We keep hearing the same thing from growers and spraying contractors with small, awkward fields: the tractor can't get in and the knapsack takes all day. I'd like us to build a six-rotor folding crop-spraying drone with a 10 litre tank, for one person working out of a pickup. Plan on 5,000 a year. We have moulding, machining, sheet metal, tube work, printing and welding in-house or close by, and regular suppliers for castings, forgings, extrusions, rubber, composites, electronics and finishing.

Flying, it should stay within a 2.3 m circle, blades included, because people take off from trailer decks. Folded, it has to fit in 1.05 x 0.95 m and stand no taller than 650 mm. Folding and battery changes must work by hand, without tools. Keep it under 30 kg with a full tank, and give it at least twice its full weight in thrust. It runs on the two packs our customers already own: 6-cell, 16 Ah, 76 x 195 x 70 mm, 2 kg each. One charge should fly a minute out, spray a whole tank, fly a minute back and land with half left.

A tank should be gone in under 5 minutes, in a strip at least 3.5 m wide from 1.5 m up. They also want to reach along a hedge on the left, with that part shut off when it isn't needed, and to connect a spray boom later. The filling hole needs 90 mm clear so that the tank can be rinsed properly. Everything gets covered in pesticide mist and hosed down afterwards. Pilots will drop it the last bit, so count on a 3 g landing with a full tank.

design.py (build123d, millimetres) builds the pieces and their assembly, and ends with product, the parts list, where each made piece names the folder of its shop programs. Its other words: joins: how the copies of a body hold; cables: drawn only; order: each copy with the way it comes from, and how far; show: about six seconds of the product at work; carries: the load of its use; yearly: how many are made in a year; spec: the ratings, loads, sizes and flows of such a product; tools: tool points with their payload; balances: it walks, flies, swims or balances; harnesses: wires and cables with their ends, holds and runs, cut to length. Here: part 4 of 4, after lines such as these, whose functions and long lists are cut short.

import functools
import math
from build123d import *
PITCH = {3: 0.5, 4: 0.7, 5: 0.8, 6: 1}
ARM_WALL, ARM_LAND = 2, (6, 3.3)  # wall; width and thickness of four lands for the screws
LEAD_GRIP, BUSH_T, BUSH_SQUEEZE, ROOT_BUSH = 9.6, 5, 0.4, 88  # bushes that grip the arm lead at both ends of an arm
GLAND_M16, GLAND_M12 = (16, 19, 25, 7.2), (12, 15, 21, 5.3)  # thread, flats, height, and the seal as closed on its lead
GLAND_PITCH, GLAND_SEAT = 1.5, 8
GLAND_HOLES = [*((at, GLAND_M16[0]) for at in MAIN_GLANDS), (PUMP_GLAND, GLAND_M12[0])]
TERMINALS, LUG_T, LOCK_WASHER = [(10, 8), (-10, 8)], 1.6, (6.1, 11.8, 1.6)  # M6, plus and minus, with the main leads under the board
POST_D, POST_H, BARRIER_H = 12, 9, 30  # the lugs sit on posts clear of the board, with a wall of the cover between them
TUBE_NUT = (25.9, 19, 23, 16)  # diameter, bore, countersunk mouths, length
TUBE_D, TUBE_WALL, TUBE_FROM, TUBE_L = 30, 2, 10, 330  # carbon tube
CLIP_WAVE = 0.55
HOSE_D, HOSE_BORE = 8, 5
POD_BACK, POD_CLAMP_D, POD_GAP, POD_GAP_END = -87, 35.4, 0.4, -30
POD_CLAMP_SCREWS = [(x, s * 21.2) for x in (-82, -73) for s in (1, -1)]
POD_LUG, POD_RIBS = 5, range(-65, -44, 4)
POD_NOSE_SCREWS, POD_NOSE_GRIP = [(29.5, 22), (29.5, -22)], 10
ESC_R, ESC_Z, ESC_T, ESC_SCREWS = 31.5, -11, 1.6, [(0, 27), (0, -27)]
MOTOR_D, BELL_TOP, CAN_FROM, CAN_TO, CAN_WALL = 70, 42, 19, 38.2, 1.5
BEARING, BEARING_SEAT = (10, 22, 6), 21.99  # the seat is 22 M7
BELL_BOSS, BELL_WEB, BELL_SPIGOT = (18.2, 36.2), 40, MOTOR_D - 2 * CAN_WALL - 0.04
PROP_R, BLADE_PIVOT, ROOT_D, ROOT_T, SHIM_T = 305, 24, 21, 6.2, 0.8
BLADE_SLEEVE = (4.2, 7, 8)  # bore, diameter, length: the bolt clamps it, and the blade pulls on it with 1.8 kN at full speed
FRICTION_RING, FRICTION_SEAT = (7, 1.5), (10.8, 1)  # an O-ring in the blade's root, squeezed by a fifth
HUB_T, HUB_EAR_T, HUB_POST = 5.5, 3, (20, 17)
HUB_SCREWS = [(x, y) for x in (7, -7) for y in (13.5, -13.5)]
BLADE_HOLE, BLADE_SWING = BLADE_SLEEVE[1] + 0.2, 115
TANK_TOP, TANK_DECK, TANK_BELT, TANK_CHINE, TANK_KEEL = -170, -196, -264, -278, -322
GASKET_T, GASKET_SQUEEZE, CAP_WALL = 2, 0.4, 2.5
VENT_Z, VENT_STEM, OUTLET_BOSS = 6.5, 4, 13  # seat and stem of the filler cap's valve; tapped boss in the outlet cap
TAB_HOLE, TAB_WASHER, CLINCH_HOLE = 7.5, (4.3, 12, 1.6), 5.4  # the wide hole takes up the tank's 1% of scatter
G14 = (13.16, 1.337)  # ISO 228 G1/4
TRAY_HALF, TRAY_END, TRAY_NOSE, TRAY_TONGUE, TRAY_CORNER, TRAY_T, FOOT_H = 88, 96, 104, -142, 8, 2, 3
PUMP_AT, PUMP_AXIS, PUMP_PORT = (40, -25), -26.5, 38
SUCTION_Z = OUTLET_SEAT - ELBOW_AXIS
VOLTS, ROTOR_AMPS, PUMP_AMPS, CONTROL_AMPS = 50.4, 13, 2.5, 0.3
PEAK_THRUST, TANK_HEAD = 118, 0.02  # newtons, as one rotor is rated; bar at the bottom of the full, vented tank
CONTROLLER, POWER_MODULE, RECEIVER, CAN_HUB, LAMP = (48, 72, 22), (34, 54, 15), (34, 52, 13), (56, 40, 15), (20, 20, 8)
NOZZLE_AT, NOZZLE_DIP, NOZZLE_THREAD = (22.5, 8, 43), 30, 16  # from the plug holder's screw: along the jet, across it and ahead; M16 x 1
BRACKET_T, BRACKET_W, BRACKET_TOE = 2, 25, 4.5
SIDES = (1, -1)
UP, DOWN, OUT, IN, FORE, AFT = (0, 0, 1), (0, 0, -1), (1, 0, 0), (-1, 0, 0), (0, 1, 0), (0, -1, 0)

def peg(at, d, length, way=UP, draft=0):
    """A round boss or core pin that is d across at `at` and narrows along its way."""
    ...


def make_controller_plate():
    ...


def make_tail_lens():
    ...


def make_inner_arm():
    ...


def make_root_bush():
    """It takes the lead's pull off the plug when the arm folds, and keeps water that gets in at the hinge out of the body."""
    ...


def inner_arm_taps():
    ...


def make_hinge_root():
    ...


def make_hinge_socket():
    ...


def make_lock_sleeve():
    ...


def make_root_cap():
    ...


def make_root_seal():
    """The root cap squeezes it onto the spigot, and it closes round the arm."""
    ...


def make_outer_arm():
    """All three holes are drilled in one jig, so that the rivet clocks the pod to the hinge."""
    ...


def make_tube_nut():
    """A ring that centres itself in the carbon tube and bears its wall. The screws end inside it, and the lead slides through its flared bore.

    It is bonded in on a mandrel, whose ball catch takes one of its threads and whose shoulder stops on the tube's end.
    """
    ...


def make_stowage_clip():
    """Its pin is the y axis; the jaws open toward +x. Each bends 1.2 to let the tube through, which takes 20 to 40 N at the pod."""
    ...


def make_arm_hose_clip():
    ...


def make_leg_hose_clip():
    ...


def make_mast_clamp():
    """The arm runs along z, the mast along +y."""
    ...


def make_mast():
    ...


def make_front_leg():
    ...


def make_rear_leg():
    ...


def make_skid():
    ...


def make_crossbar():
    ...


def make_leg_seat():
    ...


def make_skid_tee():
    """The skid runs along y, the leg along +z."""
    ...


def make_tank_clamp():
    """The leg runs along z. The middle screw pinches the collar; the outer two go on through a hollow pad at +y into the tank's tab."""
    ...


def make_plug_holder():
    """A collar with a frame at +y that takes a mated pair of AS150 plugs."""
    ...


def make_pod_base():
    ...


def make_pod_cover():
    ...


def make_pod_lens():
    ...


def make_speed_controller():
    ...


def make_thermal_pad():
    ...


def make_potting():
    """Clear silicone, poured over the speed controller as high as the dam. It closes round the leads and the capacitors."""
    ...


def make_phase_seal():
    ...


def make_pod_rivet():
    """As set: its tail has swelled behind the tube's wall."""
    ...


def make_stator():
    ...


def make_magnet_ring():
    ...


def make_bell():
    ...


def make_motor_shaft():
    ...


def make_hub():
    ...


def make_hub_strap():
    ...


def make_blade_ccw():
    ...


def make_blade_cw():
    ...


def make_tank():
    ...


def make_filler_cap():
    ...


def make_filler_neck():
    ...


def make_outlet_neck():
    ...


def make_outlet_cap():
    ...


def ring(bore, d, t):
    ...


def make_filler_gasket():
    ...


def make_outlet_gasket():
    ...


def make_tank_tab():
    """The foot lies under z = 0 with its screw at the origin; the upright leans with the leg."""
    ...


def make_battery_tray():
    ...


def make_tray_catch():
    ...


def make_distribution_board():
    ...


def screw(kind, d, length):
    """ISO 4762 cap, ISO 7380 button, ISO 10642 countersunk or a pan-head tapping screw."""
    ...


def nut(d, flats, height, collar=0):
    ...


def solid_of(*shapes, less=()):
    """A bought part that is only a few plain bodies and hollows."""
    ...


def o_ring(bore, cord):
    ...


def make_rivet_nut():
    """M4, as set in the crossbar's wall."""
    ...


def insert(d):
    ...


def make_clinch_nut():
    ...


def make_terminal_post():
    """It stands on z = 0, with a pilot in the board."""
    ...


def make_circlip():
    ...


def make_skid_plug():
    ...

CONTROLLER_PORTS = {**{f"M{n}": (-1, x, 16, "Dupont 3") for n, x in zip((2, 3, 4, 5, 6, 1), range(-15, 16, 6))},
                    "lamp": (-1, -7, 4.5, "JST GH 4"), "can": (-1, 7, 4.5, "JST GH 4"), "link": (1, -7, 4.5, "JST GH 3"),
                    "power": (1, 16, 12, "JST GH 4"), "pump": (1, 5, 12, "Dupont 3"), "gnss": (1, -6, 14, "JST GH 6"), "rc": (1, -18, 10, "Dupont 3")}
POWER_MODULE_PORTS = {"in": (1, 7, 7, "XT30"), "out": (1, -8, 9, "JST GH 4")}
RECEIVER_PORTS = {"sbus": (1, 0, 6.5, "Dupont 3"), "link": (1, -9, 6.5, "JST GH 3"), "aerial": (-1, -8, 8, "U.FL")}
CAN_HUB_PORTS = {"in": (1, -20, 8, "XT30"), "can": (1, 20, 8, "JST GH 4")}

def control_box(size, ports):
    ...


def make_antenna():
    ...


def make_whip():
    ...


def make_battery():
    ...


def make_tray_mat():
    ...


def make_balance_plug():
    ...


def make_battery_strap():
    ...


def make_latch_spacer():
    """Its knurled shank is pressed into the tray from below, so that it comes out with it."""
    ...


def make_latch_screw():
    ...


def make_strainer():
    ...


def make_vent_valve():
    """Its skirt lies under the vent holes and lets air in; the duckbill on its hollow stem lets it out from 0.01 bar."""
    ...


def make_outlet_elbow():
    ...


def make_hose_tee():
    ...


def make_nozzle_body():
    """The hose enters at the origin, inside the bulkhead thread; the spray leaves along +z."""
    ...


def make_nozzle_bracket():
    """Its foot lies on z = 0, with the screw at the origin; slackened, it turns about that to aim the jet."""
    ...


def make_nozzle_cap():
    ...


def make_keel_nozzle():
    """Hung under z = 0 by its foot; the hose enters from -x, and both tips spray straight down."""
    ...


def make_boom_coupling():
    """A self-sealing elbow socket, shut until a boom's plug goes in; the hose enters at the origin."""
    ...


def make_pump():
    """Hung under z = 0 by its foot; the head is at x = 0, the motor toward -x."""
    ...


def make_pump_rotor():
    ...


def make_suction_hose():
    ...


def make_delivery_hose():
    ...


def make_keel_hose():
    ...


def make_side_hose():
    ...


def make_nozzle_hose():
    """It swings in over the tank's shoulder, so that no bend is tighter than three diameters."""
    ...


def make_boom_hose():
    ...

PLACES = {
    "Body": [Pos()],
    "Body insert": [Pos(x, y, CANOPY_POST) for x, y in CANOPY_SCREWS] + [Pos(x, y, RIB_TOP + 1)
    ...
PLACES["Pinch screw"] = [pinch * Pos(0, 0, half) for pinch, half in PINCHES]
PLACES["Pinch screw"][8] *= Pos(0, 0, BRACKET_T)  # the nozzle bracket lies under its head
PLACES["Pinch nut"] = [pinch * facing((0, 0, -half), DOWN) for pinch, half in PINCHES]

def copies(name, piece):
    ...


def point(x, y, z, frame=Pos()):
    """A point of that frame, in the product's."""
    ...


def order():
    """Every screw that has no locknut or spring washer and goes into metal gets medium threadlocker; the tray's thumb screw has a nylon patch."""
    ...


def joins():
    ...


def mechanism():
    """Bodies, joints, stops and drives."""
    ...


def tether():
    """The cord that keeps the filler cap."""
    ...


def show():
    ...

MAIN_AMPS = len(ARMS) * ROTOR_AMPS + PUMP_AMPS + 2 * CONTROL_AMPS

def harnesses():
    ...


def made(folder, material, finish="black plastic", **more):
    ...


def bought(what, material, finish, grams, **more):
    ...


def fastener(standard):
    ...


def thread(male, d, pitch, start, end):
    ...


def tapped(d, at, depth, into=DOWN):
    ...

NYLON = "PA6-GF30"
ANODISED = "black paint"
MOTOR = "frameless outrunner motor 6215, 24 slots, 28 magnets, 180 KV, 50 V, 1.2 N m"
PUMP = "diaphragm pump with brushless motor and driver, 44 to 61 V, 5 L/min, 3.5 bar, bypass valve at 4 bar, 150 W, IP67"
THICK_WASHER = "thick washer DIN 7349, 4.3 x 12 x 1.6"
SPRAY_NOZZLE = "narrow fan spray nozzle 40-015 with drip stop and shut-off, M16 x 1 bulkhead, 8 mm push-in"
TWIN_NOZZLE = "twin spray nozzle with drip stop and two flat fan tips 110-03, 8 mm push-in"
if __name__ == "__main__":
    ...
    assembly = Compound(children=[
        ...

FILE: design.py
        *copies("Distribution board", make_distribution_board()),  # Distribution board
        *copies("Board screw", screw("TAPPING", 2.9, 9.5)),  # Board screw
        *copies("Terminal screw", screw("ISO7380", 6, 10)),  # Terminal screw
        *copies("Terminal washer", ring(*LOCK_WASHER)),  # Terminal washer
        *copies("Terminal post", make_terminal_post()),  # Terminal post
        *copies("Controller plate", make_controller_plate()),  # Controller plate
        *copies("Plate screw", screw("ISO4762", 3, 8)),  # Plate screw
        *copies("Flight controller", control_box(CONTROLLER, CONTROLLER_PORTS)),  # Flight controller
        *copies("Power module", control_box(POWER_MODULE, POWER_MODULE_PORTS)),  # Power module
        *copies("Receiver", control_box(RECEIVER, RECEIVER_PORTS)),  # Receiver
        *copies("CAN hub", control_box(CAN_HUB, CAN_HUB_PORTS)),  # CAN hub
        *copies("Tail lens", make_tail_lens()),  # Tail lens
        *copies("Status lamp", control_box(LAMP, {})),  # Status lamp
        *copies("Radio whip", make_whip()),  # Radio whip
        *copies("Whip nut", nut(6.35, 8, 2)),  # Whip nut
        *copies("Inner arm", make_inner_arm()),  # Inner arm
        *copies("Root cap", make_root_cap()),  # Root cap
        *copies("Root seal", make_root_seal()),  # Root seal
        *copies("Root screw", screw("ISO7380", 3, 6)),  # Root screw
        *copies("Root bush", make_root_bush()),  # Root bush
        *copies("Hinge root", make_hinge_root()),  # Hinge root
        *copies("Hinge screw", screw("ISO7380", 3, 6)),  # Hinge screw
        *copies("Pivot bolt", screw("ISO4762", 5, 60)),  # Pivot bolt
        *copies("Pivot washer", ring(5.3, 10, 1)),  # Pivot washer
        *copies("Pivot nut", nut(5, 8, 4.7, 6.2)),  # Pivot nut
        *copies("Stowage clip", make_stowage_clip()),  # Stowage clip
        *copies("Clip washer", ring(3.2, 7, CLIP_WAVE)),  # Clip washer
        *copies("Clip bolt", screw("ISO4762", 3, 55)),  # Clip bolt
        *copies("Clip nut", nut(3, 5.5, 2.4, 4)),  # Clip nut
        *copies("Hinge socket", make_hinge_socket()),  # Hinge socket
        *copies("Tube screw", screw("ISO10642", 3, 8)),  # Tube screw
        *copies("Lock sleeve", make_lock_sleeve()),  # Lock sleeve
        *copies("Outer arm", make_outer_arm()),  # Outer arm
        *copies("Tube nut", make_tube_nut()),  # Tube nut
        *copies("Tube grommet", ring(LEAD_GRIP, TUBE_D - 2 * TUBE_WALL + 2 * BUSH_SQUEEZE, 8)),  # Tube grommet
        *copies("Arm hose clip", make_arm_hose_clip()),  # Arm hose clip
        *copies("Mast clamp", make_mast_clamp()),  # Mast clamp
        *copies("Mast", make_mast()),  # Mast
        *copies("Satellite antenna", make_antenna()),  # Satellite antenna
        *copies("Pod base", make_pod_base()),  # Pod base
        *copies("Pod cover", make_pod_cover()),  # Pod cover
        *copies("Pod lens", make_pod_lens()),  # Pod lens
        *copies("Pod clamp screw", screw("ISO4762", 3, 10)),  # Pod clamp screw
        *copies("Pod nose screw", screw("ISO4762", 3, 16)),  # Pod nose screw
        *copies("Pod rivet", make_pod_rivet()),  # Pod rivet
        *copies("Speed controller", make_speed_controller()),  # Speed controller
        *copies("Controller screw", screw("ISO7380", 3, 6)),  # Controller screw
        *copies("Thermal pad", make_thermal_pad()),  # Thermal pad
        *copies("Potting", make_potting()),  # Potting
        *copies("Phase seal", make_phase_seal()),  # Phase seal
        *copies("Stator", make_stator()),  # Stator
        *copies("Bearing outer ring", ring(14.4, BEARING[1], BEARING[2])),  # Bearing outer ring
        *copies("Bearing inner ring", ring(BEARING[0], 13.8, BEARING[2])),  # Bearing inner ring
        *copies("Magnet ring", make_magnet_ring()),  # Magnet ring
        *copies("Bell", make_bell()),  # Bell
        *copies("Motor shaft", make_motor_shaft()),  # Motor shaft
        *copies("Shaft circlip", make_circlip()),  # Shaft circlip
        *copies("Hub", make_hub()),  # Hub
        *copies("Hub screw", screw("ISO4762", 3, 8)),  # Hub screw
        *copies("Hub strap", make_hub_strap()),  # Hub strap
        *copies("Blade washer", ring(BLADE_HOLE, 18, SHIM_T)),  # Blade washer
        *copies("Blade sleeve", ring(*BLADE_SLEEVE)),  # Blade sleeve
        *copies("Friction ring", o_ring(*FRICTION_RING)),  # Friction ring
        *copies("Blade bolt", screw("ISO4762", 4, 18)),  # Blade bolt
        *copies("Propeller blade CCW", make_blade_ccw()),  # Propeller blade CCW
        *copies("Propeller blade CW", make_blade_cw()),  # Propeller blade CW
        *copies("Leg seat", make_leg_seat()),  # Leg seat
        *copies("Seat screw", screw("ISO4762", 3, 10)),  # Seat screw
        *copies("Pinch screw", screw("ISO4762", 3, 16)),  # Pinch screw
        *copies("Pinch nut", nut(3, 5.5, 2.4, 4)),  # Pinch nut
        *copies("Front leg", make_front_leg()),  # Front leg
        *copies("Rear leg", make_rear_leg()),  # Rear leg
        *copies("Skid tee", make_skid_tee()),  # Skid tee
        *copies("Tee bolt", screw("ISO4762", 3, 35)),  # Tee bolt
        *copies("Tee nut", nut(3, 5.5, 2.4, 4)),  # Tee nut
        *copies("Skid", make_skid()),  # Skid
        *copies("Skid plug", make_skid_plug()),  # Skid plug
        *copies("Crossbar", make_crossbar()),  # Crossbar
        *copies("Bar bolt", screw("ISO7380", 4, 30)),  # Bar bolt
        *copies("Bar nut", make_rivet_nut()),  # Bar nut
        *copies("Plug holder", make_plug_holder()),  # Plug holder
        *copies("Tank clamp", make_tank_clamp()),  # Tank clamp
        *copies("Tank clamp screw", screw("ISO4762", 4, 30)),  # Tank clamp screw
        *copies("Tank clamp nut", make_clinch_nut()),  # Tank clamp nut
        *copies("Tank tab", make_tank_tab()),  # Tank tab
        *copies("Tab washer", ring(*TAB_WASHER)),  # Tab washer
        *copies("Tab screw", screw("ISO7380", 4, 10)),  # Tab screw
        *copies("Tank", make_tank()),  # Tank
        *copies("Tank insert", insert(4)),  # Tank insert
        *copies("Filler cap", make_filler_cap()),  # Filler cap
        *copies("Vent valve", make_vent_valve()),  # Vent valve
        *copies("Filler gasket", make_filler_gasket()),  # Filler gasket
        *copies("Filler neck", make_filler_neck()),  # Filler neck
        *copies("Outlet neck", make_outlet_neck()),  # Outlet neck
        *copies("Outlet cap", make_outlet_cap()),  # Outlet cap
        *copies("Outlet gasket", make_outlet_gasket()),  # Outlet gasket
        *copies("Strainer", make_strainer()),  # Strainer
        *copies("Outlet elbow", make_outlet_elbow()),  # Outlet elbow
        *copies("Pump", make_pump()),  # Pump
        *copies("Pump rotor", make_pump_rotor()),  # Pump rotor
        *copies("Pump washer", ring(*TAB_WASHER)),  # Pump washer
        *copies("Pump screw", screw("ISO7380", 4, 10)),  # Pump screw
        *copies("Suction hose", make_suction_hose()),  # Suction hose
        *copies("Delivery hose", make_delivery_hose()),  # Delivery hose
        *copies("Keel hose", make_keel_hose()),  # Keel hose
        *copies("Side hose", make_side_hose()),  # Side hose
        *copies("Nozzle hose", make_nozzle_hose()),  # Nozzle hose
        *copies("Boom hose", make_boom_hose()),  # Boom hose
        *copies("Hose tee", make_hose_tee()),  # Hose tee
        *copies("Keel nozzle", make_keel_nozzle()),  # Keel nozzle
        *copies("Keel nozzle cap", make_nozzle_cap()),  # Keel nozzle cap
        *copies("Keel screw", screw("ISO4762", 4, 8)),  # Keel screw
        *copies("Leg hose clip", make_leg_hose_clip()),  # Leg hose clip
        *copies("Nozzle bracket", make_nozzle_bracket()),  # Nozzle bracket
        *copies("Nozzle nut", nut(NOZZLE_THREAD, 19, 2.5)),  # Nozzle nut
        *copies("Nozzle body", make_nozzle_body()),  # Nozzle body
        *copies("Nozzle cap", make_nozzle_cap()),  # Nozzle cap
        *copies("Boom coupling", make_boom_coupling()),  # Boom coupling
        *copies("Battery tray", make_battery_tray()),  # Battery tray
        *copies("Tray foot", solid_of(peg((0, 0, 0), 10, FOOT_H, DOWN, 15))),  # Tray foot
        *copies("Tray catch", make_tray_catch()),  # Tray catch
        *copies("Catch screw", screw("ISO7380", 4, 12)),  # Catch screw
        *copies("Latch spacer", make_latch_spacer()),  # Latch spacer
        *copies("Latch screw", make_latch_screw()),  # Latch screw
        *copies("Tray mat", make_tray_mat()),  # Tray mat
        *copies("Battery", make_battery()),  # Battery
        *copies("Balance plug", make_balance_plug()),  # Balance plug
        *copies("Battery strap", make_battery_strap()),  # Battery strap
    ])

product = {
    "name": "Six-rotor folding crop sprayer, 10 litres",
    "yearly": 5000,
    "pieces": {
        "Body": made("body", NYLON),
        "Body insert": {"bought": "INSERT M3x6"},
        "Canopy": made("canopy", "ABS", "#2f7df0 paint"),
        "Canopy seal": made("canopy_seal", "foam", "black rubber"),
        "Canopy screw": fastener("ISO7380 M3x8"),
        "Bottom cover": made("bottom_cover", NYLON,
                             threads=[thread(False, d, GLAND_PITCH, (x, y, -GLAND_SEAT), (x, y, 0)) for (x, y), d in GLAND_HOLES]),
        "Cover screw": fastener("TAPPING 2.9x9.5"),
        "Main gland": bought("nylon dome gland M16 x 1.5, closed on a 7.2 mm lead, IP68", "PA6", "black plastic", 6,
                             threads=[thread(True, GLAND_M16[0], GLAND_PITCH, (0, 0, 0), (0, 0, -GLAND_SEAT))]),
        "Pump gland": bought("nylon dome gland M12 x 1.5, closed on a 5.3 mm lead, IP68", "PA6", "black plastic", 3.5,
                             threads=[thread(True, GLAND_M12[0], GLAND_PITCH, (0, 0, 0), (0, 0, -GLAND_SEAT))]),
        "Distribution board": made("distribution_board", "FR4", "black paint"),
        "Board screw": fastener("TAPPING 2.9x9.5"),
        "Terminal screw": fastener("ISO7380 M6x10"),
        "Terminal washer": bought("spring lock washer M6, DIN 127 B, 6.1 x 11.8 x 1.6", "zinc steel", "zinc steel", 0.9),
        "Terminal post": bought("tinned brass solder standoff M6, 12 x 9, 100 A", "brass", "nickel", 7,
                                threads=[tapped(6, (0, 0, POST_H), POST_H - 1)]),
        "Controller plate": made("controller_plate", NYLON),
        "Plate screw": fastener("ISO4762 M3x8"),
        "Flight controller": bought("agricultural flight controller with gyroscopes, accelerometers and barometer, 5 V 3 W",
                                    "aluminium", "black paint", 87),
        "Power module": bought("power module 12 to 60 V in, 5 V 3 A out, fused", "aluminium", "black paint", 41),
        "Receiver": bought("2.4 GHz control and telemetry receiver, 5 V 1 W", "ABS", "dark grey plastic", 20),
        "CAN hub": bought("CAN hub with fused 12 V outlet, 12 to 60 V in", "ABS", "black plastic", 40),
        "Tail lens": made("tail_lens", "PC", "clear"),
        "Status lamp": bought("LED status module 5 V 0.5 W", "PC", "white plastic", 10),
        "Radio whip": bought("2.4 GHz swivel whip aerial with SMA bulkhead", "TPE", "black plastic", 14,
                             threads=[thread(True, 6.35, 0.706, (0, 0, 0), (0, 0, -9))]),
        "Whip nut": bought("SMA bulkhead nut 1/4-36", "brass", "brass", 0.5, threads=[thread(False, 6.35, 0.706, (0, 0, 0), (0, 0, 2))]),
        "Inner arm": made("inner_arm", "aluminium 6063-T6", ANODISED, threads=[tapped(3, at, ARM_LAND[1], into) for at, into in inner_arm_taps()]),
        "Root cap": made("root_cap", NYLON),
        "Root seal": made("root_seal", "rubber EPDM", "black rubber"),
        "Root screw": fastener("ISO7380 M3x6"),
        "Root bush": made("root_bush", "rubber EPDM", "black rubber"),
        "Hinge root": made("hinge_root", NYLON),
        "Hinge screw": fastener("ISO7380 M3x6"),
        "Pivot bolt": fastener("ISO4762 M5x60"),
        "Pivot washer": fastener("ISO7089 M5"),
        "Pivot nut": fastener("ISO7040 M5"),
        "Stowage clip": made("stowage_clip", NYLON),
        "Clip washer": bought("wave spring washer 3 x 7 x 0.1, for 3 mm shaft, 20 N", "spring steel", "bright steel", 0.03, flexible=True),
        "Clip bolt": fastener("ISO4762 M3x55"),
        "Clip nut": fastener("ISO10511 M3"),
        "Hinge socket": made("hinge_socket", NYLON),
        "Tube screw": fastener("ISO10642 M3x8"),
        "Lock sleeve": made("lock_sleeve", NYLON),
        "Outer arm": bought("roll-wrapped carbon fibre tube 30 x 26 x 330, cross-drilled", "carbon fibre", "#26282b plastic", 90),
        "Tube nut": made("tube_nut", "aluminium 6063-T6", ANODISED,
                         threads=[tapped(3, (0, 0, s * TUBE_NUT[0] / 2), (TUBE_NUT[0] - TUBE_NUT[1]) / 2, (0, 0, -s)) for s in SIDES]),
        "Tube grommet": bought("rubber cable bush for a 26 mm bore, 26.8 x 9.6 x 8", "rubber", "black rubber", 4),
        "Arm hose clip": made("arm_hose_clip", "PA6", flexible=True),
        "Mast clamp": made("mast_clamp", NYLON),
        "Mast": made("mast", "aluminium 6063-T6", ANODISED),
        "Satellite antenna": bought("GNSS receiver and compass puck, 5 V 0.5 W", "ABS", "white plastic", 40),
        "Pod base": made("pod_base", "aluminium A380", "black paint", threads=[tapped(3, (x, y, 0), 7, UP) for x, y in POD_NOSE_SCREWS]),
        "Pod cover": made("pod_cover", "aluminium A380", "black paint", threads=[tapped(3, (x, y, -POD_GAP), POD_LUG + 1 - POD_GAP)
            for x, y in POD_CLAMP_SCREWS] + [tapped(3, (x, y, ESC_Z), 5.3) for x, y in ESC_SCREWS]),
        "Pod lens": made("pod_lens", "PC", "clear"),
        "Pod clamp screw": fastener("ISO4762 M3x10"),
        "Pod nose screw": fastener("ISO4762 M3x16"),
        "Pod rivet": bought("stainless steel blind rivet 3.2 x 8, dome, grip 3 to 5", "stainless steel", "blackened steel", 0.5, set=True),
        "Speed controller": made("speed_controller", "FR4", "green paint"),
        "Controller screw": fastener("ISO7380 M3x6"),
        "Thermal pad": bought("thermal gap pad 3 mm, 3 W/mK", "silicone", "grey rubber", 6),
        "Potting": bought("two-part clear silicone potting compound", "silicone", "clear", 24),
        "Phase seal": bought("multiple sealing insert 11 x 4, three holes of 2.9", "rubber", "black rubber", 0.4),
        "Stator": bought(MOTOR, "electrical steel", "copper", 205),
        "Bearing outer ring": {"bought": "BEARING 6900"},
        "Bearing inner ring": {"bought": "BEARING 6900"},
        "Magnet ring": bought(MOTOR, "steel", "black paint", 85),
        "Bell": made("bell", "aluminium A380", "black paint", threads=[tapped(3, (x, y, BELL_TOP), BELL_TOP - BELL_BOSS[1]) for x, y in HUB_SCREWS]),
        "Motor shaft": made("motor_shaft", "stainless steel 420", "stainless steel"),
        "Shaft circlip": bought("shaft circlip DIN 471 10 x 1, groove 9.6 x 1.1", "spring steel", "blackened spring steel", 0.4, flexible=True),
        "Hub": made("hub", "aluminium 6061-T6", ANODISED, threads=[tapped(4, (s * BLADE_PIVOT, 0, HUB_T), HUB_T) for s in SIDES]),
        "Hub screw": fastener("ISO4762 M3x8"),
        "Hub strap": made("hub_strap", "aluminium 6061-T6", ANODISED),
        "Blade washer": bought("nylon friction washer 7.2 x 18 x 0.8", "PA6", "black plastic", 0.2),
        "Blade sleeve": bought("stainless steel spacer 4.2 x 7 x 8", "stainless steel", "stainless steel", 1.6),
        "Friction ring": {"bought": "ORING 7x1.5"},
        "Blade bolt": fastener("ISO4762 M4x18"),
        "Propeller blade CCW": made("blade_ccw", NYLON, "#4a525c plastic"),
        "Propeller blade CW": made("blade_cw", NYLON, "#4a525c plastic"),
        "Leg seat": made("leg_seat", NYLON),
        "Seat screw": fastener("ISO4762 M3x10"),
        "Pinch screw": fastener("ISO4762 M3x16"),
        "Pinch nut": fastener("ISO10511 M3"),
        "Front leg": made("front_leg", "aluminium 6063-T6", ANODISED),
        "Rear leg": made("rear_leg", "aluminium 6063-T6", ANODISED),
        "Skid tee": made("skid_tee", NYLON),
        "Tee bolt": fastener("ISO4762 M3x35"),
        "Tee nut": fastener("ISO10511 M3"),
        "Skid": made("skid", "aluminium 6063-T6", "aluminium"),
        "Skid plug": bought("tube end plug or cap, plug for tube dia. 20 x 1-2", "polyethylene", "black plastic", 1.5),
        "Crossbar": made("crossbar", "aluminium 6063-T6", "aluminium"),
        "Bar bolt": fastener("ISO7380 M4x30"),
        "Bar nut": bought("blind rivet nut M4, flat head, sheet 0.5-3, steel", "zinc steel", "zinc steel", 1.4,
                          threads=[tapped(4, (0, 0, -3.5), 4.5)], set=True),
        "Plug holder": made("plug_holder", NYLON),
        "Tank clamp": made("tank_clamp", NYLON),
        "Tank clamp screw": fastener("ISO4762 M4x30"),
        "Tank clamp nut": {**fastener("CLINCH M4"), "material": "hardened stainless steel A286"},  # type SP, for stainless sheet
        "Tank tab": made("tank_tab", "stainless steel 304", "stainless steel"),
        "Tab washer": bought(THICK_WASHER, "stainless steel", "stainless steel", 1.2),
        "Tab screw": fastener("ISO7380 M4x10"),
        "Tank": made("tank", "HDPE", "#e6d8b8 plastic"),
        "Tank insert": {"bought": "INSERT M4x6"},
        "Filler cap": made("filler_cap", "PP"),
        "Vent valve": bought("two-way vent valve, umbrella and duckbill, 14 mm, for a 4 mm hole", "rubber FKM", "black rubber", 0.3),
        "Filler gasket": made("filler_gasket", "foam", "black rubber"),
        "Filler neck": made("filler_neck", "HDPE"),
        "Outlet neck": made("outlet_neck", "HDPE"),
        "Outlet cap": made("outlet_cap", "PP", threads=[thread(False, *G14, (0, 0, CAP_WALL), (0, 0, -OUTLET_BOSS))]),
        "Outlet gasket": made("outlet_gasket", "rubber EPDM", "black rubber"),
        "Strainer": bought("tank suction strainer G1/4, 23 x 26, 50 mesh", "PP", "white plastic", 5,
                           threads=[thread(True, *G14, (0, 0, 0), (0, 0, -7))]),
        "Outlet elbow": bought("push-in elbow G1/4, 12 mm tube, 10 bar", "PBT", "black plastic", 27,
                               threads=[thread(True, *G14, (0, 0, 0), (0, 0, -7))]),
        "Pump": bought(PUMP, "PA6-GF30", "black plastic", 268),
        "Pump rotor": bought(PUMP, "stainless steel", "stainless steel", 70),
        "Pump washer": bought(THICK_WASHER, "stainless steel", "stainless steel", 1.2),
        "Pump screw": fastener("ISO7380 M4x10"),
        "Suction hose": bought("polyurethane hose 12 x 8", "TPU", "white plastic", 6, tube=12),
        "Delivery hose": bought("polyurethane hose 8 x 5, 98 long", "TPU", "#e8823c plastic", 3.5, tube=HOSE_D),
        "Keel hose": bought("polyurethane hose 8 x 5, 130 long", "TPU", "#e8823c plastic", 4.5, tube=HOSE_D),
        "Side hose": bought("polyurethane hose 8 x 5, 115 long", "TPU", "#e8823c plastic", 4, tube=HOSE_D),
        "Nozzle hose": bought("polyurethane hose 8 x 5, 300 long", "TPU", "#e8823c plastic", 11, tube=HOSE_D),
        "Boom hose": bought("polyurethane hose 8 x 5, 150 long", "TPU", "#e8823c plastic", 5, tube=HOSE_D),
        "Hose tee": bought("push-in tee, 8 mm tube, 10 bar", "PBT", "black plastic", 14),
        "Keel nozzle": bought(TWIN_NOZZLE, "acetal", "black plastic", 35),
        "Keel nozzle cap": bought(TWIN_NOZZLE, "acetal", "#1fa878 plastic", 8),
        "Keel screw": fastener("ISO4762 M4x8"),
        "Leg hose clip": made("leg_hose_clip", "PA6", flexible=True),
        "Nozzle bracket": made("nozzle_bracket", "stainless steel 304", "stainless steel"),
        "Nozzle nut": bought("thin panel nut M16x1, hexagon 19, 2.5 thick, brass", "brass", "nickel", 2.4,
                             threads=[thread(False, NOZZLE_THREAD, 1, (0, 0, 0), (0, 0, 2.5))]),
        "Nozzle body": bought(SPRAY_NOZZLE, "acetal", "grey plastic", 16, threads=[thread(True, NOZZLE_THREAD, 1, (0, 0, BRACKET_T), (0, 0, -5))]),
        "Nozzle cap": bought(SPRAY_NOZZLE, "acetal", "#1fa878 plastic", 8),
        "Boom coupling": bought("self-sealing push-in elbow coupling, 8 mm tube, 10 bar", "PBT", "dark grey plastic", 18),
        "Battery tray": made("battery_tray", "aluminium 5052-H32", ANODISED),
        "Tray foot": {"bought": "FOOT 10x3"},
        "Tray catch": made("tray_catch", "aluminium 6063-T6", ANODISED),
        "Catch screw": fastener("ISO7380 M4x12"),
        "Latch spacer": bought("press-in spacer 4.3 x 12 x 3, knurled shank 7 x 2", "stainless steel", "stainless steel", 2.5),
        "Latch screw": bought("knurled thumb screw M4 x 10, with collar and nylon patch, head 16 x 9.5", "stainless steel",
                              "stainless steel", 8, threads=[thread(True, 4, PITCH[4], (0, 0, 0), (0, 0, -10))]),
        "Tray mat": bought("self-adhesive non-slip rubber mat 60 x 170 x 1", "rubber", "black rubber", 12),
        "Battery": bought("lithium polymer pack 6S 22.2 V 16 Ah 15C, 30C for seconds", "lithium polymer", "#1c1d26 plastic", 1950),
        "Balance plug": bought("JST XH 7 balance plug in a grip sleeve", "PA6", "dark grey plastic", 2),
        "Battery strap": bought("hook-and-loop battery strap 20 x 520", "fabric", "black fabric", 12),
    },
    **mechanism(),
    "joins": joins(),
    "harnesses": harnesses(),
    "order": order(),
    "show": show(),
    "balances": True,
    "tools": [{"on": "Tank-1", "at": point(0, 20, TANK_BELT), "payload_kg": 10}],
    "carries": [{"on": ["Tank-1"], "newtons": 100}],
    "cables": [tether()],
    "spec": {"grams": 16500, "volts": VOLTS, "watts": round(VOLTS * MAIN_AMPS),
             "flows": [{"of": "water", "bar": 3.5, "bore": 1.5, "in": point(*PUMP_AT, SUCTION_Z), "out": point(0, 0, reach, tip)}
                       for name, reach in (("Keel nozzle cap", 28), ("Nozzle cap", 51)) for tip in PLACES[name]],
             "loads": [{"on": "Hub-1", "newtons": PEAK_THRUST, "way": UP}, {"in": "Tank-1", "bar": TANK_HEAD}]},
}
